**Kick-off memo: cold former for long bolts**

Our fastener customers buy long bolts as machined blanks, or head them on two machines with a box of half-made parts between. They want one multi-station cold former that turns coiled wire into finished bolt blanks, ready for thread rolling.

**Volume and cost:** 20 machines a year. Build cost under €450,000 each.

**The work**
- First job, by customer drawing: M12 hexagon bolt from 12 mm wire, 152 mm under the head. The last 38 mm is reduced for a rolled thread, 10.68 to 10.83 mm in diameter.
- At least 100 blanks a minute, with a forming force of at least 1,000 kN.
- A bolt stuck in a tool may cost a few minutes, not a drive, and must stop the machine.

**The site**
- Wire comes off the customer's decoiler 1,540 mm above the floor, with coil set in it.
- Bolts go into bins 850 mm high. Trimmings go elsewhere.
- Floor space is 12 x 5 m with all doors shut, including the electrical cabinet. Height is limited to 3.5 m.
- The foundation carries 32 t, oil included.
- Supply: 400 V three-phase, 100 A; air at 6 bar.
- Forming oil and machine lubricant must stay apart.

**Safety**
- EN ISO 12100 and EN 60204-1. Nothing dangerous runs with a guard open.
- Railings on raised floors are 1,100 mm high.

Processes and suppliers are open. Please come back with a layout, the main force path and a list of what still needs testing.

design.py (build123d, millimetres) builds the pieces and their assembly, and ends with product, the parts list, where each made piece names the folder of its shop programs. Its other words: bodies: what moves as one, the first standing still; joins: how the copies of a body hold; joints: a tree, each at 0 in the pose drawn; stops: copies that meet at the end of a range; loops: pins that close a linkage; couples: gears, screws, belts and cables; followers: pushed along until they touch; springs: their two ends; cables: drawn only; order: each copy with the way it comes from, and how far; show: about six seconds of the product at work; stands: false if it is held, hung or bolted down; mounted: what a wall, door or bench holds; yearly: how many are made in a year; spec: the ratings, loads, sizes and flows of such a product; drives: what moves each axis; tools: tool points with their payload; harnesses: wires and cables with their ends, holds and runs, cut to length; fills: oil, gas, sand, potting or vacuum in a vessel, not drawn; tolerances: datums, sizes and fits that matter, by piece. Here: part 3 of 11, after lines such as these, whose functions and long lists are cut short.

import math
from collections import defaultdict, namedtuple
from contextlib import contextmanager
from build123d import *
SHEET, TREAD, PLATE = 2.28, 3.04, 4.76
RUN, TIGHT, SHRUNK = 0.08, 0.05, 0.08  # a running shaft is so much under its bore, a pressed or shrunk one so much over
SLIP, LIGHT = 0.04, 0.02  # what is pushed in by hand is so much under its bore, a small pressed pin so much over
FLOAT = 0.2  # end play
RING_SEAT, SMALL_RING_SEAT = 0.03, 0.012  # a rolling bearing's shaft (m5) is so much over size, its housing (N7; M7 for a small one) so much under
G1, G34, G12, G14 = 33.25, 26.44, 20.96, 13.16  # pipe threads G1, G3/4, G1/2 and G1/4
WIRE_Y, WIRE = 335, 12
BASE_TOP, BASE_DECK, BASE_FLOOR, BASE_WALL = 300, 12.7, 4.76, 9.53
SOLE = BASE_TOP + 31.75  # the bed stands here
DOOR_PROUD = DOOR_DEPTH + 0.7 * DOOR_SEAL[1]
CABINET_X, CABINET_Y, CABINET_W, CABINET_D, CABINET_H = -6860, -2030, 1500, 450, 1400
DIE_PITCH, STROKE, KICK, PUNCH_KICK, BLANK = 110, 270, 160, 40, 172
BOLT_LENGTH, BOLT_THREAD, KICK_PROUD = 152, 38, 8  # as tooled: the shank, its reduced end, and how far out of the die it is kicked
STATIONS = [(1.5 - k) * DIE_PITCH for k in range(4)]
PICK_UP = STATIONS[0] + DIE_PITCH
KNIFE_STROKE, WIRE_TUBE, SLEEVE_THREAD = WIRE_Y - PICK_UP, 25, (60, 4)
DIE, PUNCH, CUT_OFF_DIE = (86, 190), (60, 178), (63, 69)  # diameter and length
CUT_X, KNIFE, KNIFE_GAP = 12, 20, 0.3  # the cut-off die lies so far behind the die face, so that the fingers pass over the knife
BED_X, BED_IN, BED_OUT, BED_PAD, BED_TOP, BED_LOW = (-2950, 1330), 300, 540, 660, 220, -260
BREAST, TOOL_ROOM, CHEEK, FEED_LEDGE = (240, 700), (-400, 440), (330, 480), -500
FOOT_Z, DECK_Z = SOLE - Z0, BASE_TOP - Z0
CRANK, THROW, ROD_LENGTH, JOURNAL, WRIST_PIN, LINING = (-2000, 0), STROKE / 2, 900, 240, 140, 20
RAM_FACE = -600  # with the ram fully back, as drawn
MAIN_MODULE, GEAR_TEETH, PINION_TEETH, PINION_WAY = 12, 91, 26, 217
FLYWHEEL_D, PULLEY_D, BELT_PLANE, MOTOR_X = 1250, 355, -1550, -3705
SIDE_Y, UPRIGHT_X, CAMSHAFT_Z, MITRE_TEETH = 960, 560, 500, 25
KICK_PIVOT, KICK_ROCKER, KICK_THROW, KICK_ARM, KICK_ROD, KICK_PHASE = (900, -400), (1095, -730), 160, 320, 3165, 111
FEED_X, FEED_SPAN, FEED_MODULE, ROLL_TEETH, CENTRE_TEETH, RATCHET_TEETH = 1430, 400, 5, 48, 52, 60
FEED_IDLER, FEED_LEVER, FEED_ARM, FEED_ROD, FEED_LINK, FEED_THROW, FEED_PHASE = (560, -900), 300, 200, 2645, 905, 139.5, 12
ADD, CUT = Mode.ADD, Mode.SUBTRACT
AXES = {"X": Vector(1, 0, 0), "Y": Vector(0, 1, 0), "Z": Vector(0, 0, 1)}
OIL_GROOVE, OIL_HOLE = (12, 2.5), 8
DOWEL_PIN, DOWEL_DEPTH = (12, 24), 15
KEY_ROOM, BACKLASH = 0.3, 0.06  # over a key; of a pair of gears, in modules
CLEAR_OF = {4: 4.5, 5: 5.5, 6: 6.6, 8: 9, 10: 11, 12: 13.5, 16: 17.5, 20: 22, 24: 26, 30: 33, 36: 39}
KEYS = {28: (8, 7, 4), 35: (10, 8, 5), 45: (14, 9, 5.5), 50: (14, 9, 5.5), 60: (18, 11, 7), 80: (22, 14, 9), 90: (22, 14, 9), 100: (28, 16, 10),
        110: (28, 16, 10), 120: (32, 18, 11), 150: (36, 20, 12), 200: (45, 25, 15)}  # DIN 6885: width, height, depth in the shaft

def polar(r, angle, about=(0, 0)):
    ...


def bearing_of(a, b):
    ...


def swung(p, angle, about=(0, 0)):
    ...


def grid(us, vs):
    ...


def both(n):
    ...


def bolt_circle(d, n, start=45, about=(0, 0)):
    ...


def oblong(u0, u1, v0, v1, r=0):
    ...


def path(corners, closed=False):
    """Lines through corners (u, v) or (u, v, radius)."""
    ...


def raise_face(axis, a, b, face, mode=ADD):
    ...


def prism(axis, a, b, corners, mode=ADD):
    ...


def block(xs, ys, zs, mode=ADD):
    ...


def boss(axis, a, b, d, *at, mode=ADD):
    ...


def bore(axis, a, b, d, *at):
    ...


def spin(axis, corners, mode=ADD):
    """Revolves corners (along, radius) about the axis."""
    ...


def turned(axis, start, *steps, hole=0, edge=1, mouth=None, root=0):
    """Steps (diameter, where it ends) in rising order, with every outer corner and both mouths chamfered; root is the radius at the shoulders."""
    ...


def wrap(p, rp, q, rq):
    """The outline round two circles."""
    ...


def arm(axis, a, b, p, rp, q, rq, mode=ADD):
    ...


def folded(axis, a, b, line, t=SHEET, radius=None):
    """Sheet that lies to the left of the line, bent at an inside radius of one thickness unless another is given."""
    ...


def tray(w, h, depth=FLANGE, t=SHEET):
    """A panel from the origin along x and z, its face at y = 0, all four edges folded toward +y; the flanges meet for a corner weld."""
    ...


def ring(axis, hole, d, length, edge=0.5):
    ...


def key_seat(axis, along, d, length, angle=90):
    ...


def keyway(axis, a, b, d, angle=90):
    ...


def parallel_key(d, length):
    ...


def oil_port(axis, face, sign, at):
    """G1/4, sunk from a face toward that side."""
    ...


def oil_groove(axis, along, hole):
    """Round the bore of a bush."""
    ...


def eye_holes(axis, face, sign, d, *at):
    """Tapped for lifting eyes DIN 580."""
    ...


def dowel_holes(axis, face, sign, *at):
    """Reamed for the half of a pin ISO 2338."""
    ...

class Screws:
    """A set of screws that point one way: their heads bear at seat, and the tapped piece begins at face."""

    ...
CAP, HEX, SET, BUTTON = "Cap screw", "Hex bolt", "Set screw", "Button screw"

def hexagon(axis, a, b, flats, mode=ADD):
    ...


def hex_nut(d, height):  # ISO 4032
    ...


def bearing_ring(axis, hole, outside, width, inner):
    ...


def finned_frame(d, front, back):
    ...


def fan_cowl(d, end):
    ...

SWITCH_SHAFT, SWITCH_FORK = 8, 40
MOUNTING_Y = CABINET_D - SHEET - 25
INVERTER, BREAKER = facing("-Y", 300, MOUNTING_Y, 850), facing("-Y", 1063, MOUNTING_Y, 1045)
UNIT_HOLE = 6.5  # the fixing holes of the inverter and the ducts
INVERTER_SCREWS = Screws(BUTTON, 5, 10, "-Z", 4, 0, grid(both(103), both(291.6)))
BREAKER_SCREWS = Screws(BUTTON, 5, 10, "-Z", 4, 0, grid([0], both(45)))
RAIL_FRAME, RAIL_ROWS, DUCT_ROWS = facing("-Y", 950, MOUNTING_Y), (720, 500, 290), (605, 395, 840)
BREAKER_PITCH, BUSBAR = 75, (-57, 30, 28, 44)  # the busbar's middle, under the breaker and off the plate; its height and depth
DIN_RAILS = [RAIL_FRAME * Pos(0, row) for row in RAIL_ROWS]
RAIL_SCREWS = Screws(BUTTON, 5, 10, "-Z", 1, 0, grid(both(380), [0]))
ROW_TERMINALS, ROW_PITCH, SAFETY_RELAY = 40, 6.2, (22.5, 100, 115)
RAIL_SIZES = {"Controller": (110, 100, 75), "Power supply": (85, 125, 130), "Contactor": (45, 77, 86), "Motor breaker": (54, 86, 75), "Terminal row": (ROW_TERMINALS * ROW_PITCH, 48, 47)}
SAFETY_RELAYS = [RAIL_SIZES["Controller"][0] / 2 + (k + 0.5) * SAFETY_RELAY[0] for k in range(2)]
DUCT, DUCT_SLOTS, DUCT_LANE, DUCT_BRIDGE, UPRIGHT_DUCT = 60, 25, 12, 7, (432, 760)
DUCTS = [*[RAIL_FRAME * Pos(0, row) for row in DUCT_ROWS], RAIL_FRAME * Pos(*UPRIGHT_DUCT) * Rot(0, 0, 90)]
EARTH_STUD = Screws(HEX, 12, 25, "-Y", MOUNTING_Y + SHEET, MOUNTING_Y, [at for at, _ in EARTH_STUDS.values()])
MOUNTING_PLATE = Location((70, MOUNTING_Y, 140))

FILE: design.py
PLATE_TIES = {"mains": [(280, 1260, "-X")], "feeders": [(-20, 900, "-X"), (-280, 900, "-X"), (-470, 780, "-Z"), (-470, 600, "-Z")],  # from the rails' middle and the floor
              "cooler": [(-425, 720, "+Z"), (-425, 1080, "+Z"), (-280, 1280, "+X")]}


def make_mounting_plate():
    with BuildPart() as plate:
        tray(CABINET_W - 140, 1190, 25)
        for places, screws in (([INVERTER], INVERTER_SCREWS), ([BREAKER], BREAKER_SCREWS), (DIN_RAILS + DUCTS, RAIL_SCREWS)):
            with Locations(*[MOUNTING_PLATE.inverse() * place for place in places]):
                screws.tap(SHEET)
        with Locations(MOUNTING_PLATE.inverse()):
            EARTH_STUD.clear()
        tie_slots(*[MOUNTING_PLATE.inverse() * RAIL_FRAME * Pos(u, z) * Rot(0, 0, 90 * (along[1] == "Z")) for ties in PLATE_TIES.values() for u, z, along in ties])
    return plate.part


def make_inverter():
    with BuildPart() as drive:
        block(both(115), both(300), (0, 4))
        prism("Z", 4, 270, oblong(*both(115), *both(280), 6))
        block(both(40), (100, 220), (270, 274))  # keypad
        bore("Z", 0, INVERTER_SCREWS.seat, UNIT_HOLE, *INVERTER_SCREWS.at)
    return drive.part


def make_main_breaker():
    with BuildPart() as breaker:
        block(both(38), both(65), (0, 70))
        prism("Z", 70, 112, oblong(*both(36), *both(36), 6))  # rotary drive
        boss("Z", 112, 135, 26)
        block(both(SWITCH_SHAFT / 2), both(SWITCH_SHAFT / 2), (135, MOUNTING_Y + DOOR_PROUD - SWITCH_FORK + 12))
        BREAKER_SCREWS.clear(66)
    return breaker.part


def make_din_rail():
    with BuildPart() as rail:
        prism("X", *both(400), [(-13.5, 0), (13.5, 0), (13.5, 6.5), (17.5, 6.5), (17.5, 7.5), (12.5, 7.5), (12.5, 1), (-12.5, 1), (-12.5, 7.5), (-17.5, 7.5), (-17.5, 6.5), (-13.5, 6.5)])
        RAIL_SCREWS.clear()
    return rail.part


def make_wiring_duct():
    with BuildPart() as duct:  # without its snap-on cover
        block(both(400), both(DUCT / 2), (0, DUCT))
        block(both(400), both(DUCT / 2 - 1.5), (1, DUCT), CUT)
        with GridLocations(DUCT_SLOTS, 0, 31, 1):
            block(both(7), both(DUCT), (6, DUCT), CUT)
        with Locations(*[(row - UPRIGHT_DUCT[1], 0) for row in DUCT_ROWS]):
            block(both(DUCT / 2), (0, DUCT), (4, DUCT), CUT)  # fingers broken out, where the rows meet the upright duct
        with GridLocations(4 * DUCT_SLOTS, 2 * DUCT_LANE, 8, 2):
            block(both(8), both(4), (0, DUCT_BRIDGE))  # tie bridges
            block(both(5), both(4), (RAIL_SCREWS.seat, DUCT_BRIDGE - 2), CUT)
        bore("Z", 0, RAIL_SCREWS.seat, UNIT_HOLE, *RAIL_SCREWS.at)
    return duct.part


def rail_device(w, h, depth):
    """It clips over the lips of a top-hat rail."""
    with BuildPart() as device:
        block(both(w / 2), both(h / 2), (4, 0.7 * depth))
        block(both(w / 2), both(h / 4), (4, depth))
        block(both(w / 2), both(17.5), (4, 7.5), CUT)
    return device.part


def make_controller():
    with BuildPart() as station:  # its two safety relay modules plug into its side
        add(rail_device(*RAIL_SIZES["Controller"]))
        with Locations(*grid(SAFETY_RELAYS, [0])):
            add(rail_device(*SAFETY_RELAY))
    return station.part


def make_power_supply():
    return rail_device(*RAIL_SIZES["Power supply"])


def make_contactor():
    return rail_device(*RAIL_SIZES["Contactor"])


def make_motor_breaker():
    with BuildPart() as breaker:  # with its length of the busbar
        add(rail_device(*RAIL_SIZES["Motor breaker"]))
        with Locations((0, *BUSBAR[:2])):
            Box(BREAKER_PITCH, *BUSBAR[2:])
    return breaker.part


def make_terminal_row():
    return rail_device(*RAIL_SIZES["Terminal row"])


# ---------------------------------------------------------------- gears, cams and links

def flank(module, teeth, backlash, radii):
    """Half the angle of a 20 degree involute tooth at each radius."""
    pitch, base = module * teeth / 2, module * teeth / 2 * math.cos(math.radians(20))

    def involute(r):
        angle = math.acos(min(base / r, 1))
        return math.tan(angle) - angle

    return [(r, math.degrees((math.pi * module / 2 - backlash / 2) / (2 * pitch) + involute(pitch) - involute(r))) for r in radii]


def root_fillet(module, teeth, backlash):
    """Radius and half angle along the curve that the hob's rounded tip leaves under the involute."""
    pitch, nose, lean = module * teeth / 2, 0.2 * module, math.radians(20)
    deep = 1.25 * module - nose
    centre = (math.pi * module - backlash) / 4 + deep * math.tan(lean) + nose / math.cos(lean)
    for angle in map(math.radians, (0, 20, 38, 52, 62, 70)):
        rolled = deep * math.tan(angle)
        x, y = rolled + nose * math.sin(angle), pitch - deep - nose * math.cos(angle)
        yield math.hypot(x, y), math.degrees((centre + rolled) / pitch - math.atan2(x, y))


def gear_face(module, teeth, first=0):
    low = list(root_fillet(module, teeth, BACKLASH * module))
    (root, foot), start, tip = low[0], low[-1][0], module * (teeth / 2 + 1)
    high = [low[-1], *flank(module, teeth, BACKLASH * module, [start + (tip - start) * f for f in (0.15, 0.4, 0.7, 1)])]
    crest = high[-1][1]
    with BuildLine() as line:
        for k in range(teeth):
            middle = first + 360 * k / teeth
            for s, side in grid((-1, 1), (low, high)):
                Spline(*[polar(r, middle + s * half) for r, half in side])
            ThreePointArc(polar(tip, middle - crest), polar(tip, middle), polar(tip, middle + crest))
            ThreePointArc(polar(root, middle + foot), polar(root, middle + 180 / teeth), polar(root, middle + 360 / teeth - foot))
    return Face(line.wire())


MITRE_INNER = 0.72  # the teeth's inner end, as a share of the cone distance


def mitre_front(module):
    return round(MITRE_INNER * module * (MITRE_TEETH / 2 + 1.6))


def mitre_blank(module, hole, hub, back):
    r, front = module * MITRE_TEETH / 2, mitre_front(module)
    tip, heel = polar(module, 135, (r, r)), (r + 1.6 * module, r - 1.6 * module)
    spin("Z", [(front, hole / 2), (front, MITRE_INNER * heel[1]), (MITRE_INNER * tip[0], MITRE_INNER * tip[1]), tip, heel, (heel[0], hub / 2, 5), (back, hub / 2), (back, hole / 2)])


def mitre_gear(module, hole, hub, back):
    """Straight bevel gear along z with its apex on the origin; a tooth and the keyway lie toward +x."""
    r, slant = module * MITRE_TEETH / 2, math.sqrt(0.5)
    side = flank(module, MITRE_TEETH / slant, 0.08 * module, [r / slant + h * module for h in (-1.25, 0, 1.2)])

    def gap(size, turn):
        left, right = ([Vector(r + (u - r / slant) * slant, v, r - (u - r / slant) * slant).rotate(Axis.Z, turn) * size
                        for u, v in (polar(radius, s * (180 * slant / MITRE_TEETH - half)) for radius, half in side)] for s in (-1, 1))
        return Wire([Edge.make_three_point_arc(*left), Edge.make_line(left[2], right[2]), Edge.make_three_point_arc(*right[::-1]), Edge.make_line(right[0], left[0])])

    with BuildPart() as gear:
        mitre_blank(module, hole, hub, back)
        turns = [360 * (k + 0.5) / MITRE_TEETH for k in range(MITRE_TEETH)]
        add([Solid.make_loft([gap(MITRE_INNER - 0.05, turn), gap(1.05, turn)], True) for turn in turns], mode=CUT)
        keyway("Z", 0, back, hole, 0)
    return gear.part


def lifted(q, up, down, cycloid=False):
    """How far, from 0 to 1, a cam has moved its follower at crank angle q."""
    def law(a, b):
        t = min(max(((q - up[0]) % 360 + up[0] - a) / (b - a), 0), 1)
        return t - math.sin(2 * math.pi * t) / (2 * math.pi) if cycloid else (1 - math.cos(math.pi * t)) / 2

    return law(*up) - law(*down)


def eased(v, knee, width):
    """v up to the knee and level beyond it, blended over the width."""
    t = min(max(v - knee + width / 2, 0), width)
    return min(v, knee - width / 2) + t - t * t / (2 * width)


def touching(centre, values, radius):
    """Where a roller touches its track, which lies to the right of its centre's path."""
    return [polar(radius, bearing_of(centre(v - 0.01), centre(v + 0.01)) - 90, centre(v)) for v in values]


def cam_face(roller_at, radius):
    """A disc that turns anticlockwise with the crank, for a roller whose centre is at roller_at(q) from its axis."""
    with BuildLine() as line:
        Spline(*touching(lambda q: swung(roller_at(q), -q), range(0, 360, 2), radius), periodic=True)
    return Face(line.wire())


def elbow(a, ra, b, rb, side):
    """The joint of two links from a and b; side 1 lies to the left of the line from a to b."""
    d = math.dist(a, b)
    return polar(ra, bearing_of(a, b) + side * math.degrees(math.acos((ra * ra + d * d - rb * rb) / (2 * ra * d))), a)


def link(axis, length, thick, width, eye, hole):
    with BuildPart() as bar:
        prism(axis, 0, thick, oblong(0, length, *both(width / 2)))
        boss(axis, 0, thick, eye, (0, 0), (length, 0))
        fillet([e for e in bar.edges().filter_by(Axis((0, 0, 0), AXES[axis])) if 1 < min(e.center().X, length - e.center().X) < eye / 2 - 0.5], eye / 2)
        bore(axis, 0, thick, hole, (0, 0), (length, 0))
    return bar.part


CAM_PLAY = 0.1  # at each return roller
ROLLER_PIN, ROLLER_R, ROLLER_W, ROLLER_THREAD = 40, 45, 64, (24, 1.5)  # track rollers: NUTR4090, with the heavy outer ring, in matched pairs; and KR62
FORK, FORK_HALF = ROLLER_W + FLOAT, 51
STUD, STUD_THREAD, STUD_SEAT = 49.5, 25, 50  # KR62: its stud, and the boss that takes it, bored for the shank and tapped beyond


def make_yoke_roller():
    return bearing_ring("Z", ROLLER_PIN, 2 * ROLLER_R, ROLLER_W - 2, False)

def make_yoke_roller_core():
    return bearing_ring("Z", ROLLER_PIN, 2 * ROLLER_R, ROLLER_W, True)


def make_stud_roller():
    return ring("Z", 38, 62, 29, 1)


def make_stud_roller_stud():
    with BuildPart() as stud:
        turned("Z", -STUD, (ROLLER_THREAD[0], STUD_THREAD - STUD), (ROLLER_THREAD[0] - LIGHT, 0), (44, 0.8), (38 - RUN, 30.6), edge=0.3)
        hexagon("Z", 22, 31, 14, CUT)
    return stud.part


def make_bush_30x25():
    return ring("Z", 30, 36, 25)


def make_bush_40x30():
    return ring("Z", 40, 50, 30)


def make_bush_50x50():
    return ring("Z", 50, 60, 50)


def make_bush_60x60():
    return ring("Z", 60, 70, 60)


def make_bush_70x50():
    return ring("Z", 70, 85, 50)


def oiled_bush(hole, d, length):
    with BuildPart() as bush:
        turned("Z", 0, (d, length), hole=hole, edge=0.5)
        oil_groove("Z", length / 2, hole)
        bore("Y", 0, d, OIL_HOLE, (0, length / 2))
    return bush.part


def make_bush_90x100():
    return oiled_bush(90, 105, 100)


def make_bush_120x150():
    return ring("Z", 120, 140, 150)


def make_key_14x9x40():
    return parallel_key(50, 40)


def make_key_18x11x50():
    return parallel_key(60, 50)


def make_key_22x14x90():
    return parallel_key(80, 90)


def make_key_28x16x90():
    return parallel_key(100, 90)


def make_key_36x20x180():
    return parallel_key(150, 180)


def make_key_45x25x200():
    return parallel_key(200, 200)


# ---------------------------------------------------------------- crank and ram

WEB, CHEEK_Y, CRANK_FILLET = 112, BED_IN - LINING, 8
GEAR_Y, GEAR_RIM, GEAR_SEAT, GEAR_HUB, GEAR_WEB, KICK_SEAT = (-760, -BED_OUT - 5), (-760, -580), 200, 320, (235, 465), (70, 100)
BIG_MITRE, SMALL_MITRE = (12, 80, 140, 225), (7, 45, 84, 130)  # module, bore, hub, apex to back
FEED_DISC = (1130, 1190)
WRIST_X = CRANK[0] - THROW + ROD_LENGTH
MAIN_SEAT, SHELL_SEAT, WRIST_SEAT, MAIN_PLAY, DOWEL_Y = JOURNAL + 2 * LINING, JOURNAL + 30, WRIST_PIN + 25, 0.1, 60
CRANK_KEYS = [(sum(GEAR_Y) / 2, GEAR_SEAT, 200, 270), (SIDE_Y - BIG_MITRE[3] + 51, 80, 90, 0), (sum(FEED_DISC) / 2, 60, 50, FEED_PHASE + 180)]
MAIN_CAP_SCREWS = Screws(CAP, 36, 180, "-Z", BED_TOP + 110, BED_TOP, grid(both(205), both(60)))
ROD_SCREWS = Screws(CAP, 36, 180, "+X", -105, 0, grid(both(60), both(172)))
WRIST_SCREWS = Screws(CAP, 20, 160, "-Z", BED_TOP, 104, [(WRIST_X - RAM_FACE, -195)])
WAY_Y, WAY_Z, LINER, WAY_LENGTH, WAY_RELIEF = 380, 115, 15, 500, 1  # the near ways stand back so far, and only carry
WAYS = [Location((x, y, 0), (0, 0, turn)) for x in (-660, -1160, -2650) for y, turn in ((0, 0), (-WAY_RELIEF, 180))]
LINER_SCREWS = Screws(CAP, 8, 20, "-Z", WAY_Z - 9.5, WAY_Z - LINER, grid(both(170), [335]))
WING, WING_Y, SLIDE_PLATE, PLATE_STEP = (145, 210), WAY_Y - 2, 210, 12
GUIDE_TOP = BED_TOP + 45
GUIDE_SCREWS = Screws(HEX, 24, 80, "-Z", GUIDE_TOP, BED_TOP, grid(both(110), [455]))
# Wedge gibs over the front and the rear liner of the near side set the side play, for a ram 20 K warmer than the bed; let down 12, they take up 1 of wear
GIB_PLAY, GIB_ANGLE, GIB_Z, GIB_WAYS = 0.2, 5, (WING[0] + 18, WING[1]), (2, 6)
GIB_Y, GIB_HOLE = WAY_Y + 8, 15
GIB_SCREWS = Screws(HEX, 12, 100, "-Z", GUIDE_TOP, GIB_Z[1], [(0, GIB_Y)])  # it draws the gib up, and locks it against the two jacks
GIB_JACKS = Screws(HEX, 12, 100, "-Z", GIB_Z[1] + 100, GUIDE_TOP, grid(both(170), [GIB_Y]))
SLIDE_PLATES = [Location((x, 0, 0), (0, 0, turn)) for x in (-195, -695, -2185) for turn in (0, 180)]
SLIDE_SCREWS = Screws(CAP, 12, 60, "-Z", WING[0] + 42, WING[0], grid(both(70), [342]))
MAIN_Y, CRANK_GALLERY, WAY_OIL, WAY_GROOVES, ARM_TOP = (BED_IN + BED_OUT) / 2, (-THROW / 2, 0), (342, 60), (-120, 0, 120), 540
GALLERY_PLUG = Screws(SET, 12, 20, "+Y", GEAR_Y[0], GEAR_Y[0], [CRANK_GALLERY])
WIPER, PULLER, EYE, RAM_EYE, DOWEL, OIL_WAY, SLIDE_LEAD, WAY_FEED, PORT_WELL = 6, 20, 16, 30, 12, 10, 2, 6, 40
WIPERS = [Pos(x, y, 0) for x in (-90, -2080) for y in both((BED_IN + 5 + WAY_Y) / 2)]
WIPER_SCREWS = Screws(CAP, 8, 20, "-X", WIPER, 0, grid(both(20), [WING[0] + 18]))
PUNCH_BLOCK, HOLDER = 150, 100
BLOCK_DOWELS, ROD_DOWELS = grid(both(210), [-100]), grid([0], both(172))
DOWEL_SLOT = [(BLOCK_DOWELS[1][0] + y, BLOCK_DOWELS[1][1] + z, r) for y, z, r in oblong(*both(9), *both(DOWEL_PIN[0] / 2), 5)]  # in the punch block, for the second dowel
PUNCH_BLOCK_SCREWS = Screws(CAP, 20, 160, "-X", PUNCH_BLOCK - 24, 0, grid(both(DIE_PITCH), (-135, 160)))
PUNCH_ROCKER, PUNCH_LUG, ROCKER_PIN, RAM_HALF = (-100, 290), 195, 40, 240


def make_crankshaft():
    with BuildPart() as crank:
        journal, mitre = JOURNAL - MAIN_PLAY, SIDE_Y - BIG_MITRE[3]
        turned("Y", GEAR_Y[0], (GEAR_SEAT + SHRUNK, GEAR_Y[1]), (journal, -CHEEK_Y + 5), edge=2)
        turned("Y", CHEEK_Y - 5, (journal, BED_OUT + 5), (150, mitre), (80 + TIGHT, SIDE_Y - mitre_front(12)), (78, FEED_DISC[0]), (60 + TIGHT, FEED_DISC[1]), edge=2)
        for side in (-1, 1):
            arm("Y", side * WEB, side * CHEEK_Y, (0, 0), 165, (-THROW, 0), 160)
        boss("Y", -WEB, WEB, journal, (-THROW, 0))
        at_webs = crank.edges().filter_by(GeomType.CIRCLE).filter_by_position(Axis.Y, *both(CHEEK_Y + 1))
        fillet(at_webs.group_by(SortBy.RADIUS)[0], CRANK_FILLET)
        for seat in CRANK_KEYS:
            key_seat("Y", *seat)
        bore("Y", GEAR_Y[0], 15, OIL_WAY, CRANK_GALLERY)  # oil passes from the near journal to the pin
        bore("X", -JOURNAL / 2, CRANK_GALLERY[0], OIL_HOLE, (-MAIN_Y, 0))
        bore("X", CRANK_GALLERY[0], 0, OIL_HOLE)
        GALLERY_PLUG.tap(28)
    return crank.part


def make_main_bush():
    with BuildPart() as bush:
        turned("Y", CHEEK_Y + FLOAT, (MAIN_SEAT + 50, BED_IN), (MAIN_SEAT, BED_OUT), hole=JOURNAL, edge=2, mouth=CRANK_FILLET)
        oil_groove("Y", MAIN_Y, JOURNAL)
        bore("Z", 0, MAIN_SEAT, OIL_WAY, (0, MAIN_Y))
        bore("Z", MAIN_SEAT / 2 - 9, MAIN_SEAT, DOWEL, (0, MAIN_Y + DOWEL_Y))
    return bush.part


def make_main_cap():
    half = (BED_OUT - BED_IN) / 2
    with BuildPart() as cap:
        prism("Y", *both(half), [(-MAIN_SEAT / 2, 40), (MAIN_SEAT / 2, 40), (MAIN_SEAT / 2, BED_TOP), (270, BED_TOP), (270, BED_TOP + 110, 20),
                                 (-270, BED_TOP + 110, 20), (-270, BED_TOP), (-MAIN_SEAT / 2, BED_TOP)])
        bore("Y", *both(half), MAIN_SEAT)
        MAIN_CAP_SCREWS.clear()
        bore("Z", 0, BED_TOP + 110, OIL_WAY)
        oil_port("Z", BED_TOP + 110, -1, (0, 0))
        eye_holes("Z", BED_TOP + 110, -1, EYE, *grid(both(100), [0]))
        bore("Z", 0, MAIN_SEAT / 2 + 16, DOWEL, (0, DOWEL_Y))
    return cap.part


def make_connecting_rod():
    half = WEB - FLOAT
    with BuildPart() as rod:
        prism("Y", *both(half), [(0, -210), (110, -210, 30), (260, -105, 150), (ROD_LENGTH, -85), (ROD_LENGTH, 85), (260, 105, 150), (110, 210, 30), (0, 210)])
        boss("Y", *both(half), 260, (ROD_LENGTH, 0))
        for side in (-1, 1):
            prism("Y", side * 40, side * half, oblong(230, ROD_LENGTH - 160, -50, 50, 45), CUT)
        bore("Y", *both(half), SHELL_SEAT)
        bore("Y", *both(half), WRIST_SEAT, (ROD_LENGTH, 0))
        bore("X", 0, ROD_LENGTH, OIL_WAY)  # oil for the wrist pin
        eye_holes("Z", 210, -1, EYE, (55, 0))
        dowel_holes("X", 0, 1, *ROD_DOWELS)
        ROD_SCREWS.tap()
    return rod.part


def make_rod_cap():
    with BuildPart() as cap:
        prism("Y", *both(WEB - FLOAT), [(0, 210), (-105, 210, 8), (-105, 142), (-195, 75, 60), (-195, -75, 60), (-105, -142), (-105, -210, 8), (0, -210)])
        bore("Y", *both(WEB), SHELL_SEAT)
        bore("X", -SHELL_SEAT / 2 - 16, 0, DOWEL)
        eye_holes("Z", 210, -1, EYE, (-55, 0))
        dowel_holes("X", 0, -1, *ROD_DOWELS)
        ROD_SCREWS.clear()
    return cap.part


def make_rod_shell():
    with BuildPart() as shell:
        turned("Y", FLOAT - WEB, (SHELL_SEAT, WEB - FLOAT), hole=JOURNAL, edge=2, mouth=CRANK_FILLET)
        oil_groove("Y", 0, JOURNAL)
        block((-JOURNAL, 0), both(WEB), both(JOURNAL), CUT)
        bore("X", 0, SHELL_SEAT, DOWEL)  # for the dowel in the cap, for oil in the rod
    return shell.part


def make_dowel_pin():
    with BuildPart() as dowel:
        turned("Z", 0, DOWEL_PIN, edge=0.5)
    return dowel.part


def make_wrist_bush():
    with BuildPart() as bush:
        turned("Y", FLOAT - WEB, (WRIST_SEAT + SHRUNK, WEB - FLOAT), hole=WRIST_PIN + 0.14)
        oil_groove("Y", 0, WRIST_PIN)
        bore("X", -WRIST_SEAT, 0, OIL_WAY)
    return bush.part


def make_wrist_pin():
    with BuildPart() as pin:  # a push fit, kept by the tip of a screw
        turned("Y", -238, (WRIST_PIN - SLIP, 238), edge=3)
        bore("Z", BED_TOP - WRIST_SCREWS.length - 3, WRIST_PIN, WRIST_SCREWS.d + 0.5, *[(0, y) for x, y in WRIST_SCREWS.at])
        bore("Y", -238, -198, PULLER)
    return pin.part


def make_ram():
    wrist = (WRIST_X - RAM_FACE, 0)
    with BuildPart() as ram:
        prism("X", -800, 0, oblong(*both(RAM_HALF), -190, BED_TOP, 15))
        prism("Y", *both(160), [(-600, BED_TOP), (-900, ARM_TOP, 150), (-2150, ARM_TOP, 100), (-2290, 400, 100), (-2290, WING[0]), (-2080, WING[0]),
                                (-2080, 390, 90), (-1000, 390, 150), (-800, 200), (-600, 200)])  # over-arm
        prism("Z", 440, ARM_TOP, oblong(-2080, -1020, *both(105), 50), CUT)
        for span in ((-800, -90), (-2290, -2080)):
            block(span, both(WING_Y), WING)
            block(span, both(BED_IN + 5), (WING[0] - PLATE_STEP, WING[0]))  # the slide plates butt on this step
        prism("Y", *both(WEB), [(-800, -190), (wrist[0] + 155, -190), (wrist[0] + 155, 170, 100), (-800, 170)], CUT)
        bore("Y", *both(RAM_HALF), WRIST_PIN, wrist)
        for side in (-1, 1):
            prism("Y", side * PUNCH_LUG, side * RAM_HALF, [(-190, 200), (-10, 200), (-55, 335, 40), (-145, 335, 40)])
        bore("Y", *both(RAM_HALF), ROCKER_PIN, PUNCH_ROCKER)
        for y in STATIONS:
            prism("Z", -40, BED_TOP, oblong(-170, 30, y - 20, y + 20, 19), CUT)
        PUNCH_BLOCK_SCREWS.tap()
        dowel_holes("X", 0, -1, *BLOCK_DOWELS)
        WRIST_SCREWS.clear()
        WRIST_SCREWS.tap(WRIST_SCREWS.face)
        eye_holes("Z", BED_TOP, -1, RAM_EYE, *grid([-400], both(150)))
        with Locations(*WIPERS):
            WIPER_SCREWS.tap()
        with Locations(*SLIDE_PLATES):
            SLIDE_SCREWS.clear(30)
    return ram.part


def make_slide_plate():
    with BuildPart() as plate:
        block(both(SLIDE_PLATE / 2), (BED_IN + 5, WAY_Y - RUN / 2), (WAY_Z, WING[0]))
        chamfer(plate.edges().filter_by(Axis.Y).group_by(Axis.Z)[0], SLIDE_LEAD)
        SLIDE_SCREWS.tap()
    return plate.part


def way_grooves():
    """A groove along the way, and three across it."""
    half, y = OIL_HOLE / 2, WAY_OIL[0]
    side = [c for x in WAY_GROOVES for c in ((x - half, -half, 0), (x - half, -28, half - 0.1), (x + half, -28, half - 0.1), (x + half, -half, 0))][1:-1]
    return [(s * u, y + s * v, r) for s in (1, -1) for u, v, r in side]


def make_way_liner():
    with BuildPart() as liner:
        prism("X", *both(WAY_LENGTH / 2 - 0.5), [(BED_IN, WAY_Z - LINER), (WAY_Y + LINER, WAY_Z - LINER), (WAY_Y + LINER, WING[0] + 5), (WAY_Y, WING[0] + 5), (WAY_Y, WAY_Z), (BED_IN, WAY_Z)])
        LINER_SCREWS.clear(10)
        prism("Z", WAY_Z - OIL_GROOVE[1], WAY_Z, way_grooves(), CUT)
        bore("Z", WAY_Z - LINER, WAY_Z, WAY_FEED, (0, WAY_OIL[0]))
    return liner.part


def gib_back(z):
    """On the bed's slanted wall."""
    return WAY_Y + LINER + (z - WAY_Z + LINER) * math.tan(math.radians(GIB_ANGLE)), z


def make_gib():
    with BuildPart() as gib:
        prism("X", *both(WAY_LENGTH / 2 - 0.5), [*map(gib_back, GIB_Z), *grid([WING_Y + GIB_PLAY - RUN / 2 - WAY_RELIEF], GIB_Z[::-1])])
        GIB_SCREWS.tap()
    return gib.part


def make_way_wiper():
    with BuildPart() as wiper:  # its lip is drawn into the liner that it presses on
        prism("X", 0, WIPER, oblong(*both(36), WAY_Z - 0.3, WING[0] + 32, 1.5))
        WIPER_SCREWS.clear()
    return wiper.part


EARS = [Pos(90 + x, 0, 0) for x in both(87.5)]  # of the punch lever, on the far front cap
EAR_SCREWS = Screws(CAP, 16, 60, "-Z", GUIDE_TOP + 32, GUIDE_TOP, grid([0], (350, 490)))


def make_guide_cap():
    with BuildPart() as cap:
        prism("X", *both(WAY_LENGTH / 2 - 0.5), [(BED_IN + 5, WING[1] + 2 + RUN), (WAY_Y, WING[1] + 2 + RUN), (WAY_Y, BED_TOP), (BED_OUT - 10, BED_TOP),
                                                 (BED_OUT - 10, GUIDE_TOP, 10), (BED_IN + 5, GUIDE_TOP, 10)])
        GUIDE_SCREWS.clear()
        bore("Z", BED_TOP, GUIDE_TOP, GIB_HOLE, *GIB_SCREWS.at)
        GIB_JACKS.tap(GUIDE_TOP - BED_TOP)
        with Locations(*EARS):
            EAR_SCREWS.tap()  # also for lifting eyes
    return cap.part


def make_cap_liner():
    with BuildPart() as liner:
        block(both(WAY_LENGTH / 2 - 0.5), (BED_IN + 5, WAY_Y), (WING[1] + RUN, WING[1] + 2 + RUN))
    return liner.part


# ---------------------------------------------------------------- main drive

PINION = polar(MAIN_MODULE * (GEAR_TEETH + PINION_TEETH) / 2, PINION_WAY, CRANK)
PINION_Y, PEDESTAL_Y, HUB_Y, CLUTCH_Y = (-770, -570), -1250, (-1660, -1440), -1880
FAR_BEARING_Y, SHAFT_BODY, SHAFT_PASSAGE = 420, 135, 170  # all its bearings are sealed, and greased for life
PINION_STEPS = [(110 + TIGHT, HUB_Y[0]), (120 + RING_SEAT, HUB_Y[1]), (SHAFT_BODY, PEDESTAL_Y - 34), (140 + RING_SEAT, PEDESTAL_Y + 34), (148, PINION_Y[0]),
                (150 + SHRUNK, PINION_Y[1]), (165, -BED_OUT), (140 + RING_SEAT, 68 - BED_OUT), (SHAFT_BODY, FAR_BEARING_Y), (120 + RING_SEAT, FAR_BEARING_Y + 42)]
PINION_KEYS = [(sum(PINION_Y) / 2, 150, 180), (HUB_Y[0] - 60, 110, 90)]
PEDESTAL_BORES = [(SHAFT_PASSAGE, PEDESTAL_Y - 65), (225, PEDESTAL_Y - 44), (250, PEDESTAL_Y - 37)]  # diameter and floor; the ring floats, as the bed's near bearing locates the shaft
PEDESTAL_PAD, PEDESTAL_FOOT = SOLE - BASE_TOP, oblong(PINION[0] - 255, PINION[0] + 255, PEDESTAL_Y - 125, PEDESTAL_Y + 125, 25)
PEDESTAL_DOWELS = [(PINION[0] + s * 110, PEDESTAL_Y + s * 95) for s in (-1, 1)]
RETAINER_SCREWS = Screws(HEX, 12, 25, "+Y", -BED_OUT - 8, -BED_OUT, bolt_circle(290, 3, 90))
PEDESTAL_SCREWS = Screws(CAP, 16, 60, "-Z", FOOT_Z + 35, FOOT_Z, grid([PINION[0] + x for x in both(220)], (PEDESTAL_Y - 95, PEDESTAL_Y + 95)))
CLUTCH_SCREWS = Screws(HEX, 20, 55, "+Y", -1710, -1690, bolt_circle(720, 6, 0))
BRAKE_SCREWS = Screws(HEX, 20, 55, "+Y", -1850 - 25.4, -1850, [polar(360, a) for a in (255, 285)])
BRAKE_PLATE = BRAKE_SCREWS.face - CLUTCH_SCREWS.seat  # the brake has the same friction plate as the clutch, so far along the hub
JACK_BAR, JACK_HOLES, CLEATS = (25.4, 264, 38.1), grid(both(92), [17]), both(195)  # two such bars are the cleats of the brake stand
CLEAT_SCREWS = Screws(CAP, 16, 60, "+Y", BRAKE_SCREWS.seat, BRAKE_SCREWS.face, [(cleat + x, DECK_Z - PINION[1] + z) for cleat in CLEATS for x, z in JACK_HOLES])
MOTOR_H, MOTOR_Y, MOTOR_PLATE, MOTOR_STAND = 225, BELT_PLANE + 80, 25.4, 12.7
MOTOR_FOOT, MOTOR_FOOT_Z = 36, PINION[1] - MOTOR_H
MOTOR_SCREWS = Screws(CAP, 16, 60, "-Z", MOTOR_FOOT_Z + MOTOR_FOOT, MOTOR_FOOT_Z, grid((MOTOR_X - 178, MOTOR_X + 178), (MOTOR_Y + 149, MOTOR_Y + 435)))  # IEC 225S
MOTOR_PLATE_SCREWS = Screws(CAP, 16, 60, "-Z", MOTOR_FOOT_Z, MOTOR_FOOT_Z - MOTOR_PLATE, grid((MOTOR_X - 280, MOTOR_X + 280), (MOTOR_Y + 149, MOTOR_Y + 435)))
JACK_X, MOTOR_SLIDE = MOTOR_X + 390, 45  # the plate slides so far each way: in to lay the belt on, out to tighten it
JACK, JACK_SCREWS = Pos(JACK_X, MOTOR_Y + 292, MOTOR_FOOT_Z - MOTOR_PLATE), Screws(HEX, 16, 130, "-X", 130 - MOTOR_SLIDE, JACK_BAR[0], JACK_HOLES)
FLYWHEEL_SEAT = 215 - RING_SEAT  # for a 6224
FLYWHEEL_Y, FLYWHEEL_RIM, FLYWHEEL_HUB, FLYWHEEL_BORE, CLUTCH_RING = (BELT_PLANE - 100, BELT_PLANE + 100), 520, 160, 98, (330, 390)
PULLEY_Y, PULLEY_HUB_Y, PULLEY_RIM, PULLEY_HUB, MOTOR_SHAFT = (BELT_PLANE - 52, BELT_PLANE + 52), (MOTOR_Y - 140, MOTOR_Y - 8), 145, 58, 60
CLUTCH_AIR = (18, 16)  # along the shaft, and across it
BELT_RIBS = [BELT_PLANE + 19 * k for k in range(-2, 3)]


def gear_wheel():
    """The main gear's web, hub and bore."""
    y0, y1 = GEAR_RIM
    for face, floor in ((y0, y0 + 60), (y1, y1 - 60)):
        spin("Y", [(face, GEAR_WEB[0]), (floor, GEAR_WEB[0] + 5, 20), (floor, GEAR_WEB[1] - 5, 20), (face, GEAR_WEB[1])], CUT)
    boss("Y", *GEAR_Y, GEAR_HUB)
    bore("Y", y0, y1, 150, *bolt_circle(sum(GEAR_WEB), 6, 0))
    bore("Y", *GEAR_Y, GEAR_SEAT)


def make_main_gear():
    with BuildPart() as gear:
        raise_face("Y", *GEAR_RIM, gear_face(MAIN_MODULE, GEAR_TEETH, PINION_WAY))
        gear_wheel()
        keyway("Y", *GEAR_Y, GEAR_SEAT, CRANK_KEYS[0][3])
        bore("Y", GEAR_Y[0], GEAR_Y[0] + KICK_SEAT[1], KICK_SEAT[0], polar(KICK_THROW, KICK_PHASE))
    return gear.part


def make_pinion():
    with BuildPart() as pinion:
        raise_face("Y", *PINION_Y, gear_face(MAIN_MODULE, PINION_TEETH, PINION_WAY + 180 + 180 / PINION_TEETH))
        bore("Y", *PINION_Y, 150)
        keyway("Y", *PINION_Y, 150)
        eye_holes("Y", PINION_Y[0], 1, EYE, *grid(both(105), [0]))
    return pinion.part


def make_pinion_shaft():
    with BuildPart() as shaft:
        turned("Y", CLUTCH_Y, *PINION_STEPS, edge=1.5)
        for seat in PINION_KEYS:
            key_seat("Y", *seat)
        bore("Y", CLUTCH_Y, CLUTCH_Y + 28, G34)  # for the rotary union
        bore("Y", CLUTCH_Y, CLUTCH_Y + 70, CLUTCH_AIR[0])
        bore("Z", -55, 0, CLUTCH_AIR[1], (0, CLUTCH_Y + 60))  # air to the clutch
    return shaft.part


def make_bearing_22228_outer():
    return bearing_ring("Z", 140, 250, 68, False)


def make_bearing_22228_inner():
    return bearing_ring("Z", 140, 250, 68, True)


def make_bearing_6224_outer():
    return bearing_ring("Z", 120, 215, 40, False)


def make_bearing_6224_inner():
    return bearing_ring("Z", 120, 215, 40, True)


def make_bearing_retainer():
    with BuildPart() as retainer:
        turned("Y", -BED_OUT - 15, (260, RETAINER_SCREWS.seat), (320, -BED_OUT), hole=166)  # its gap on the shaft keeps the gear's spray out
        bore("Y", -BED_OUT - 4, -BED_OUT, 225)
        RETAINER_SCREWS.clear()
    return retainer.part


def make_pedestal_pad():
    with BuildPart() as pad:  # the fitter scrapes it until the three bearings lie in line; the dowels keep the place
        prism("Z", DECK_Z, FOOT_Z, PEDESTAL_FOOT)
        bore("Z", DECK_Z, FOOT_Z, DOWEL_PIN[0], *PEDESTAL_DOWELS)
        PEDESTAL_SCREWS.tap(PEDESTAL_PAD)
    return pad.part


def make_shaft_pedestal():
    x, z = PINION
    with BuildPart() as pedestal:
        prism("Z", FOOT_Z, PEDESTAL_SCREWS.seat, PEDESTAL_FOOT)
        prism("Y", PEDESTAL_Y - 60, PEDESTAL_Y + 60, [(x - 235, FOOT_Z), (x + 235, FOOT_Z), (x + 160, z), (x - 160, z)])
        for side in (-1, 1):
            prism("Y", PEDESTAL_Y + side * 14, PEDESTAL_Y + side * 60, [(x - 195, FOOT_Z + 55, 30), (x + 195, FOOT_Z + 55, 30), (x + 140, z - 185, 30), (x - 140, z - 185, 30)], CUT)
        boss("Y", PEDESTAL_Y - 65, PEDESTAL_Y + 65, 330, PINION)
        boss("Z", z, z + 180, 50, (x, PEDESTAL_Y))
        for d, y in PEDESTAL_BORES:
            bore("Y", y, PEDESTAL_Y + 65, d, PINION)
        eye_holes("Z", z + 180, -1, EYE, (x, PEDESTAL_Y))
        bore("Z", FOOT_Z, PEDESTAL_SCREWS.seat, DOWEL_PIN[0], *PEDESTAL_DOWELS)
        PEDESTAL_SCREWS.clear()
    return pedestal.part


def belt_grooves(pitch_d):
    """SPB: 14 wide at the pitch line, 3.5 under the rim, 17.5 deep, 38 degrees."""
    lean = math.tan(math.radians(19))
    return [(y + s * (7 + h * lean), pitch_d / 2 + h) for y in BELT_RIBS for s, h in ((-1, 3.5), (-1, -14), (1, -14), (1, 3.5))]


def make_flywheel():
    (y0, y1), rim = FLYWHEEL_Y, FLYWHEEL_D / 2 + 3.5
    web0, web1, seat = BELT_PLANE - 70, BELT_PLANE - 20, FLYWHEEL_SEAT / 2
    with BuildPart() as wheel:
        spin("Y", [(y0, rim - 3), (y0 + 3, rim), *belt_grooves(FLYWHEEL_D), (y1 - 3, rim), (y1, rim - 3),
                   (y1, FLYWHEEL_RIM, 10), (web1, FLYWHEEL_RIM - 5, 25), (web1, FLYWHEEL_HUB + 10, 25), (HUB_Y[1], FLYWHEEL_HUB, 8), (HUB_Y[1], seat),
                   (HUB_Y[1] - 40, seat), (HUB_Y[1] - 40, FLYWHEEL_BORE), (HUB_Y[0] + 40, FLYWHEEL_BORE), (HUB_Y[0] + 40, seat), (HUB_Y[0], seat), (HUB_Y[0], FLYWHEEL_HUB, 8), (web0, FLYWHEEL_HUB + 5, 20),
                   (web0, CLUTCH_RING[0] - 5, 20), *grid([CLUTCH_SCREWS.face], CLUTCH_RING), (web0, CLUTCH_RING[1] + 5, 20), (web0, FLYWHEEL_RIM - 5, 15), (y0, FLYWHEEL_RIM, 10)])
        bore("Y", web0, web1, 90, *bolt_circle(500, 3, 90))  # for slings
        CLUTCH_SCREWS.tap()
    return wheel.part


def make_flywheel_spacer():
    return ring("Z", 120.5, 139.7, HUB_Y[1] - HUB_Y[0] - 80)


def make_clutch_hub():
    with BuildPart() as hub:
        turned("Y", CLUTCH_Y, (420, -1860), (600, -1850.3), (520, -1829.7), (600, -1710), (520, -1690), (600, -1668), (145, HUB_Y[0]), hole=110, edge=2)
        keyway("Y", CLUTCH_Y, HUB_Y[0], 110)
    return hub.part


def make_clutch_plate():
    with BuildPart() as plate:
        turned("Y", -1710, (780, -1690), hole=520.2)
        CLUTCH_SCREWS.clear()
        with Locations((0, -BRAKE_PLATE, 0)):
            BRAKE_SCREWS.tap(20)
    return plate.part


def make_brake_stand():
    foot = DECK_Z - PINION[1]
    with BuildPart() as stand:  # it is unbolted to change belt, linings or flywheel bearings
        prism("Y", BRAKE_SCREWS.seat, BRAKE_SCREWS.face, [(-330, foot), (330, foot), (200, -270, 20), (-200, -270, 20)])
        bore("Y", BRAKE_SCREWS.seat, BRAKE_SCREWS.face, 630)
        BRAKE_SCREWS.clear()
        CLEAT_SCREWS.clear()
    return stand.part


def make_rotary_union():
    with BuildPart() as body:
        turned("Z", 22, (70, 120), edge=3)
        bore("Z", 22, 80, 30)
        bore("Z", 34.9, 60.1, 50)
        hose_fitting(CLUTCH_HOSE, UNION_PORT)
    return body.part


def make_rotary_union_rotor():
    with BuildPart() as rotor:
        turned("Z", -16, (G34, 0), (40, 21.8), (30 - RUN, 35), (50 - RUN, 60), (30 - RUN, 79), hole=17)
    return rotor.part


def make_main_motor():
    with BuildPart() as housing:  # the shaft points along +z from its shoulder, the feet lie toward -y
        finned_frame(445, -62, -497)
        turned("Z", -115, (427, -62), (409, -22), (178, -1), edge=4)
        for side in (-1, 1):
            block((side * 152, side * 230), (-MOTOR_H, -100), (-463, -121), CUT)
            block((side * 116, side * 204), (-MOTOR_H, MOTOR_FOOT - MOTOR_H), (-463, -121))
            block((side * 116, side * 152), (-MOTOR_H, -110), (-463, -121))
        bore("Y", -MOTOR_H, MOTOR_FOOT - MOTOR_H, 18.5, *grid(both(178), (-149, -435)))
        prism("Y", 178, 335, oblong(-105, 105, -297, -87, 12))  # terminal box
        MOTOR_ROOM.build()
        bore("Z", -500, 0, 60.1)
        fan_cowl(445, -675)
    return housing.part


def make_main_motor_shaft():
    with BuildPart() as shaft:
        turned("Z", -630, (320, -560), (60, 140), edge=2)
        block(both(9), (0, 34), (10, 132))
    return shaft.part


def make_motor_pulley():
    (y0, y1), (hub0, hub1), (web0, web1) = PULLEY_Y, PULLEY_HUB_Y, (BELT_PLANE - 14, BELT_PLANE + 14)
    rim, seat = PULLEY_D / 2 + 3.5, (MOTOR_SHAFT - RING_SEAT) / 2
    with BuildPart() as pulley:
        spin("Y", [(y0, rim), *belt_grooves(PULLEY_D), (y1, rim), (y1, PULLEY_RIM), (web1, PULLEY_RIM - 3, 8), (web1, PULLEY_HUB + 4, 8), (hub1, PULLEY_HUB), (hub1, seat),
                   (hub0, seat), (hub0, PULLEY_HUB), (web0, PULLEY_HUB + 4, 8), (web0, PULLEY_RIM - 3, 8), (y0, PULLEY_RIM)])
        bore("Y", y0, y1, 45, *bolt_circle(204, 4))  # for slings and the puller
        keyway("Y", hub0, hub1, MOTOR_SHAFT)
    return pulley.part


def make_drive_belt():
    lean, half = math.tan(math.radians(19)), 2.5 * 19
    section = [(y - BELT_PLANE + s * (7 + h * lean), h) for y in BELT_RIBS for s, h in ((-1, 4.5), (-1, -9.5), (1, -9.5), (1, 4.5))] + [(half, 4.5), (half, 7), (-half, 7), (-half, 4.5)]
    line = Plane.XZ * wrap((MOTOR_X - PINION[0], 0), PULLEY_D / 2, (0, 0), FLYWHEEL_D / 2)
    with BuildPart() as belt:
        with BuildSketch(Plane(line @ 0, x_dir=(0, 1, 0), z_dir=-(line % 0))):
            add(Face(path(section, True)))
        sweep(path=line)
    return belt.part


def make_motor_stand():
    top, lean = MOTOR_FOOT_Z - MOTOR_PLATE, math.radians(25)
    heel = MOTOR_STAND * math.sin(lean)
    splay = (top - DECK_Z - heel) * math.tan(lean)
    with BuildPart() as stand:
        folded("X", MOTOR_X - 390, MOTOR_X + 430, [(MOTOR_Y + 490 + splay, DECK_Z + heel), (MOTOR_Y + 490, top), (MOTOR_Y + 94, top), (MOTOR_Y + 94, DECK_Z)], MOTOR_STAND, 25)
        MOTOR_PLATE_SCREWS.tap(MOTOR_STAND)
    return stand.part


def make_motor_plate():
    with BuildPart() as plate:
        block((MOTOR_X - 345, MOTOR_X + 345), (MOTOR_Y + 112, MOTOR_Y + 472), (MOTOR_FOOT_Z - MOTOR_PLATE, MOTOR_FOOT_Z))
        MOTOR_SCREWS.tap(MOTOR_PLATE)
        with BuildSketch(Plane.XY.offset(MOTOR_FOOT_Z)):
            with Locations(*MOTOR_PLATE_SCREWS.at):
                SlotCenterToCenter(2 * MOTOR_SLIDE, CLEAR_OF[16])
        extrude(amount=-MOTOR_PLATE, mode=CUT)
    return plate.part


def make_jack_bar():
    thick, length, height = JACK_BAR
    with BuildPart() as bar:
        block((0, thick), both(length / 2), (0, height))
        JACK_SCREWS.tap(thick)
    return bar.part


# ---------------------------------------------------------------- dies, punches and wire stop

DIE_BLOCK_Y, DIE_BLOCK_Z, BLOCK_EDGE, KNIFE_STEP = (-265, 400), (-100, 90), 4, PICK_UP - 38
DIE_FLAT, CUT_OFF_FLAT, PUNCH_FLAT, FLAT_WIDTH = (DIE[1] / 2, 38), (35, 28), (50, 27), 30  # where the set screws bear: along and height
DIE_BLOCK_SCREWS = Screws(CAP, 20, 160, "-Z", DIE_BLOCK_Z[1] - 62, DIE_BLOCK_Z[0], grid((55, 145), (-236, 238)))
BACKING_SCREWS = Screws(CAP, 16, 60, "+X", DIE[1] + 18, BREAST[0], grid((-220, 370), [55]))
DIE_SCREWS = Screws(SET, 16, 50, "-Z", DIE_FLAT[1] + 50, DIE_BLOCK_Z[1], grid(DIE_FLAT[:1], STATIONS))
CUT_OFF_SCREW = Screws(SET, 16, 50, "-Z", CUT_OFF_FLAT[1] + 50, DIE_BLOCK_Z[1], [(CUT_X + CUT_OFF_FLAT[0], WIRE_Y)])
HOLDER_SCREWS = Screws(CAP, 12, 60, "-X", PUNCH_BLOCK + 40, PUNCH_BLOCK, [(-41, -62), (41, 62)])
PUNCH_SCREW = Screws(SET, 16, 50, "-Z", PUNCH_FLAT[1] + 50, 85, [(PUNCH_BLOCK + PUNCH_FLAT[0], 0)])
WEDGE_SCREW = Screws(HEX, 16, 130, "-Z", 200, 110, [(PUNCH_BLOCK - 17, 0)])
WEDGE_W, WEDGE, WEDGE_ANGLE, SPANNER_ROOM = 56, 40, 3, (WEDGE_SCREW.face - 22, WEDGE_SCREW.face + 30)
WEDGE_TRAVEL, WEDGE_ROOM, WEDGE_HOLE = 20, 2, 18.5  # up or down, which sets the punch 1 on or back; holder and block are relieved for that
WEDGE_SEAT, WEDGE_SLOT = Plane.YZ.rotated((0, WEDGE_ANGLE, 0)).offset((PUNCH_BLOCK - WEDGE) * math.cos(math.radians(WEDGE_ANGLE))), (-190, 166, 12)
CARBIDE, NIB_EDGE = 40, 0.3
NIB_D, NIB, PRESTRESS = 25, 162, 0.1  # the insert lines each die to behind the bolt's end; 0.4% tight, which keeps the carbide in compression
SHANK, DIE_STEP = 12.05, 0.04  # the first die's bore for the shank; each die is so much wider than the last
ROLLED, ROLLED_STEP = 10.7, 0.03  # the same for the end that takes the thread, which stays within M12-6g's pitch diameter, 10.68 to 10.83
PIN_GUIDE, DIE_TAIL = 10.8, 48  # what guides a kick pin has this bore; with a die drawn, pin and support come out through the hole for its tail
GUIDE_LEAD_IN = [(NIB, PIN_GUIDE / 2 + 0.4), (NIB + 1.5, PIN_GUIDE / 2)]
DIE_KEY, DIE_KEY_X = (150, 180), 140  # DIN 6885, 36 x 20: it lines up die block and backing plate with the bed
DIE_KEY_SEAT = Pos(DIE_KEY_X, 0, DIE_BLOCK_Z[0] - KEYS[DIE_KEY[0]][2])
DIE_KEYWAY = oblong(*both(KEYS[DIE_KEY[0]][0] / 2), DIE_BLOCK_Z[0] - 1, DIE_KEY_SEAT.position.Z + KEYS[DIE_KEY[0]][1] + KEY_ROOM)
HOLDER_EDGE, NEST_DEPTH, NEST = 9, 8, oblong(*both(2 * DIE_PITCH), *both(85), 8)  # the four holders fill this pocket, which centres them on the dies
TUBE_MOUTH = 22, 6.6  # the cone that leads the wire's end in: across and deep
STOP_X, STOP_THREAD, STOP_HEAD, STOP_LENGTH = (CUT_X - 320, CUT_X - 320 + 76.2), 16, (24, 15), 208
STOP_PLACES = [(45 * k, 0, 0) for k in range(3)]  # the bracket is moved up for blanks under 135 and under 90
SPRAY_BAR, SPRAY_Y, SPRAY_GALLERY, JET = (44.45, 31.75), (-200, 310), (15, DIE_BLOCK_Z[1] + 16), 8
JET_FALL, JET_BEVEL = 30, 15  # the bar's lower edge is bevelled square to the jets, so high
SPRAY_SCREWS = Screws(CAP, 5, 35, "-Z", DIE_BLOCK_Z[1] + 25, DIE_BLOCK_Z[1], grid([35], (-DIE_PITCH, 200)))
STOP_SCREWS = Screws(CAP, 20, 70, "-Z", BED_TOP + 40, BED_TOP, grid([sum(STOP_X) / 2], (490, 600)))


def make_die_block():
    with BuildPart() as holder:
        block((0, DIE[1]), DIE_BLOCK_Y, DIE_BLOCK_Z)
        chamfer(holder.edges().filter_by(Axis.X), BLOCK_EDGE)
        bore("X", 0, DIE[1], DIE[0], *grid(STATIONS, [0]))
        block((0, CUT_X), (KNIFE_STEP, DIE_BLOCK_Y[1]), DIE_BLOCK_Z, CUT)
        bore("X", 0, CUT_X + CUT_OFF_DIE[1], CUT_OFF_DIE[0], (WIRE_Y, 0))
        bore("X", 0, DIE[1], 17, (WIRE_Y, 0))
        bore("X", 0, DIE[1], PIN_GUIDE, (PICK_UP, 0))
        prism("X", 0, DIE[1], DIE_KEYWAY, CUT)
        DIE_BLOCK_SCREWS.clear(62)
        DIE_SCREWS.tap()
        CUT_OFF_SCREW.tap()  # these also take lifting eyes
        SPRAY_SCREWS.tap()
    return holder.part


def make_backing_plate():
    with BuildPart() as plate:
        block((DIE[1], BREAST[0]), DIE_BLOCK_Y, DIE_BLOCK_Z)
        chamfer(plate.edges().filter_by(Axis.X), BLOCK_EDGE)
        bore("X", DIE[1], BREAST[0], DIE_TAIL, *grid(STATIONS, [0]))
        prism("X", DIE[1], BREAST[0], DIE_KEYWAY, CUT)
        bore("X", DIE[1], BREAST[0], 12.5, (PICK_UP, 0))
        bore("X", DIE[1], BREAST[0], 17, (WIRE_Y, 0))
        BACKING_SCREWS.clear(18)
        eye_holes("Z", DIE_BLOCK_Z[1], -1, EYE, ((DIE[1] + BREAST[0]) / 2, sum(DIE_BLOCK_Y) / 2))
    return plate.part


def make_spray_bar():
    (x, z), foot = SPRAY_GALLERY, DIE_BLOCK_Z[1]
    with BuildPart() as bar:  # it floods the dies
        block((0, SPRAY_BAR[0]), SPRAY_Y, (foot, foot + SPRAY_BAR[1]))
        bore("Y", SPRAY_Y[0] + 15, SPRAY_Y[1], 16, SPRAY_GALLERY)
        bore("Y", SPRAY_Y[1] - 20, SPRAY_Y[1], G12, SPRAY_GALLERY)  # G1/2 inlet
        prism("Y", *SPRAY_Y, [(0, foot), (JET_BEVEL * math.tan(math.radians(JET_FALL)), foot), (0, foot + JET_BEVEL)], CUT)
        with Locations(*[Location((x, y, z), (0, -JET_FALL, 0)) for y in STATIONS]):
            bore("X", -2 * x, 0, JET)
        SPRAY_SCREWS.clear(7)
    return bar.part

def clamp_flat(x, height):
    block((x - FLAT_WIDTH / 2, x + FLAT_WIDTH / 2), both(DIE[0]), (height, DIE[0]), CUT)


def make_die_case():
    with BuildPart() as case:
        turned("X", 0, (DIE[0] - SLIP, DIE[1]), (DIE_TAIL - FLOAT, BREAST[0] - FLOAT), hole=PIN_GUIDE)
        spin("X", [(0, 0), (0, NIB_D / 2), (NIB, NIB_D / 2), *GUIDE_LEAD_IN, (GUIDE_LEAD_IN[1][0], 0)], CUT)
        clamp_flat(*DIE_FLAT)
    return case.part


def heading_insert(station):
    wide, narrow, land = (SHANK + station * DIE_STEP) / 2, (ROLLED + station * ROLLED_STEP) / 2, BOLT_LENGTH - BOLT_THREAD
    with BuildPart() as insert:
        turned("X", 0, (NIB_D + PRESTRESS, NIB), hole=2 * narrow, edge=NIB_EDGE)
        spin("X", [(0, 0), (0, wide + NIB_EDGE), (NIB_EDGE, wide), (land - 3, wide), (land, narrow), (land, 0)], CUT)
    return insert.part


def make_heading_insert_a():
    return heading_insert(1)


def make_heading_insert_b():
    return heading_insert(2)


def make_heading_insert_c():
    return heading_insert(3)


def make_reducing_insert():
    return heading_insert(0)


def make_cut_off_die():
    with BuildPart() as die:
        turned("X", 0, (CUT_OFF_DIE[0] - SLIP, CUT_OFF_DIE[1]), hole=14)
        bore("X", 0, KNIFE, CARBIDE)
        clamp_flat(*CUT_OFF_FLAT)
    return die.part


def make_shear_insert():
    with BuildPart() as insert:
        turned("X", 0, (CARBIDE + TIGHT, KNIFE), edge=NIB_EDGE)
        bore("X", 0, KNIFE, WIRE + 0.2)  # its sharp mouth is the cutting edge
    return insert.part


def make_wire_tube():
    length = FEED_X - FEED_SPAN / 2 - 70 - BREAST[0]
    with BuildPart() as tube:
        boss("X", 0, length, WIRE_TUBE - SLIP)  # it butts on the backing plate, in retaining compound
        bore("X", 0, length, 17)
        spin("X", [(length, 0), (length, TUBE_MOUTH[0] / 2), (length - TUBE_MOUTH[1], 0)], CUT)
    return tube.part


def make_stop_bracket():
    with BuildPart() as bracket:
        prism("X", *STOP_X, [(WIRE_Y - 40, -40, 15), (WIRE_Y + 40, -40, 15), (TOOL_ROOM[1] - 10, BED_TOP, 12), (BED_PAD - 20, BED_TOP), (BED_PAD - 20, BED_TOP + 40), (WIRE_Y - 40, BED_TOP + 40, 30)])
        bore("X", *STOP_X, STOP_THREAD, (WIRE_Y, 0))
        STOP_SCREWS.clear()
    return bracket.part


def make_wire_stop():
    with BuildPart() as stop:
        turned("X", -STOP_LENGTH, (STOP_THREAD, 0))
        hexagon("X", -STOP_HEAD[1], 0, STOP_HEAD[0])
    return stop.part


def make_nut_m12():
    return hex_nut(12, 10.8)


def make_nut_m16():
    return hex_nut(16, 14.8)
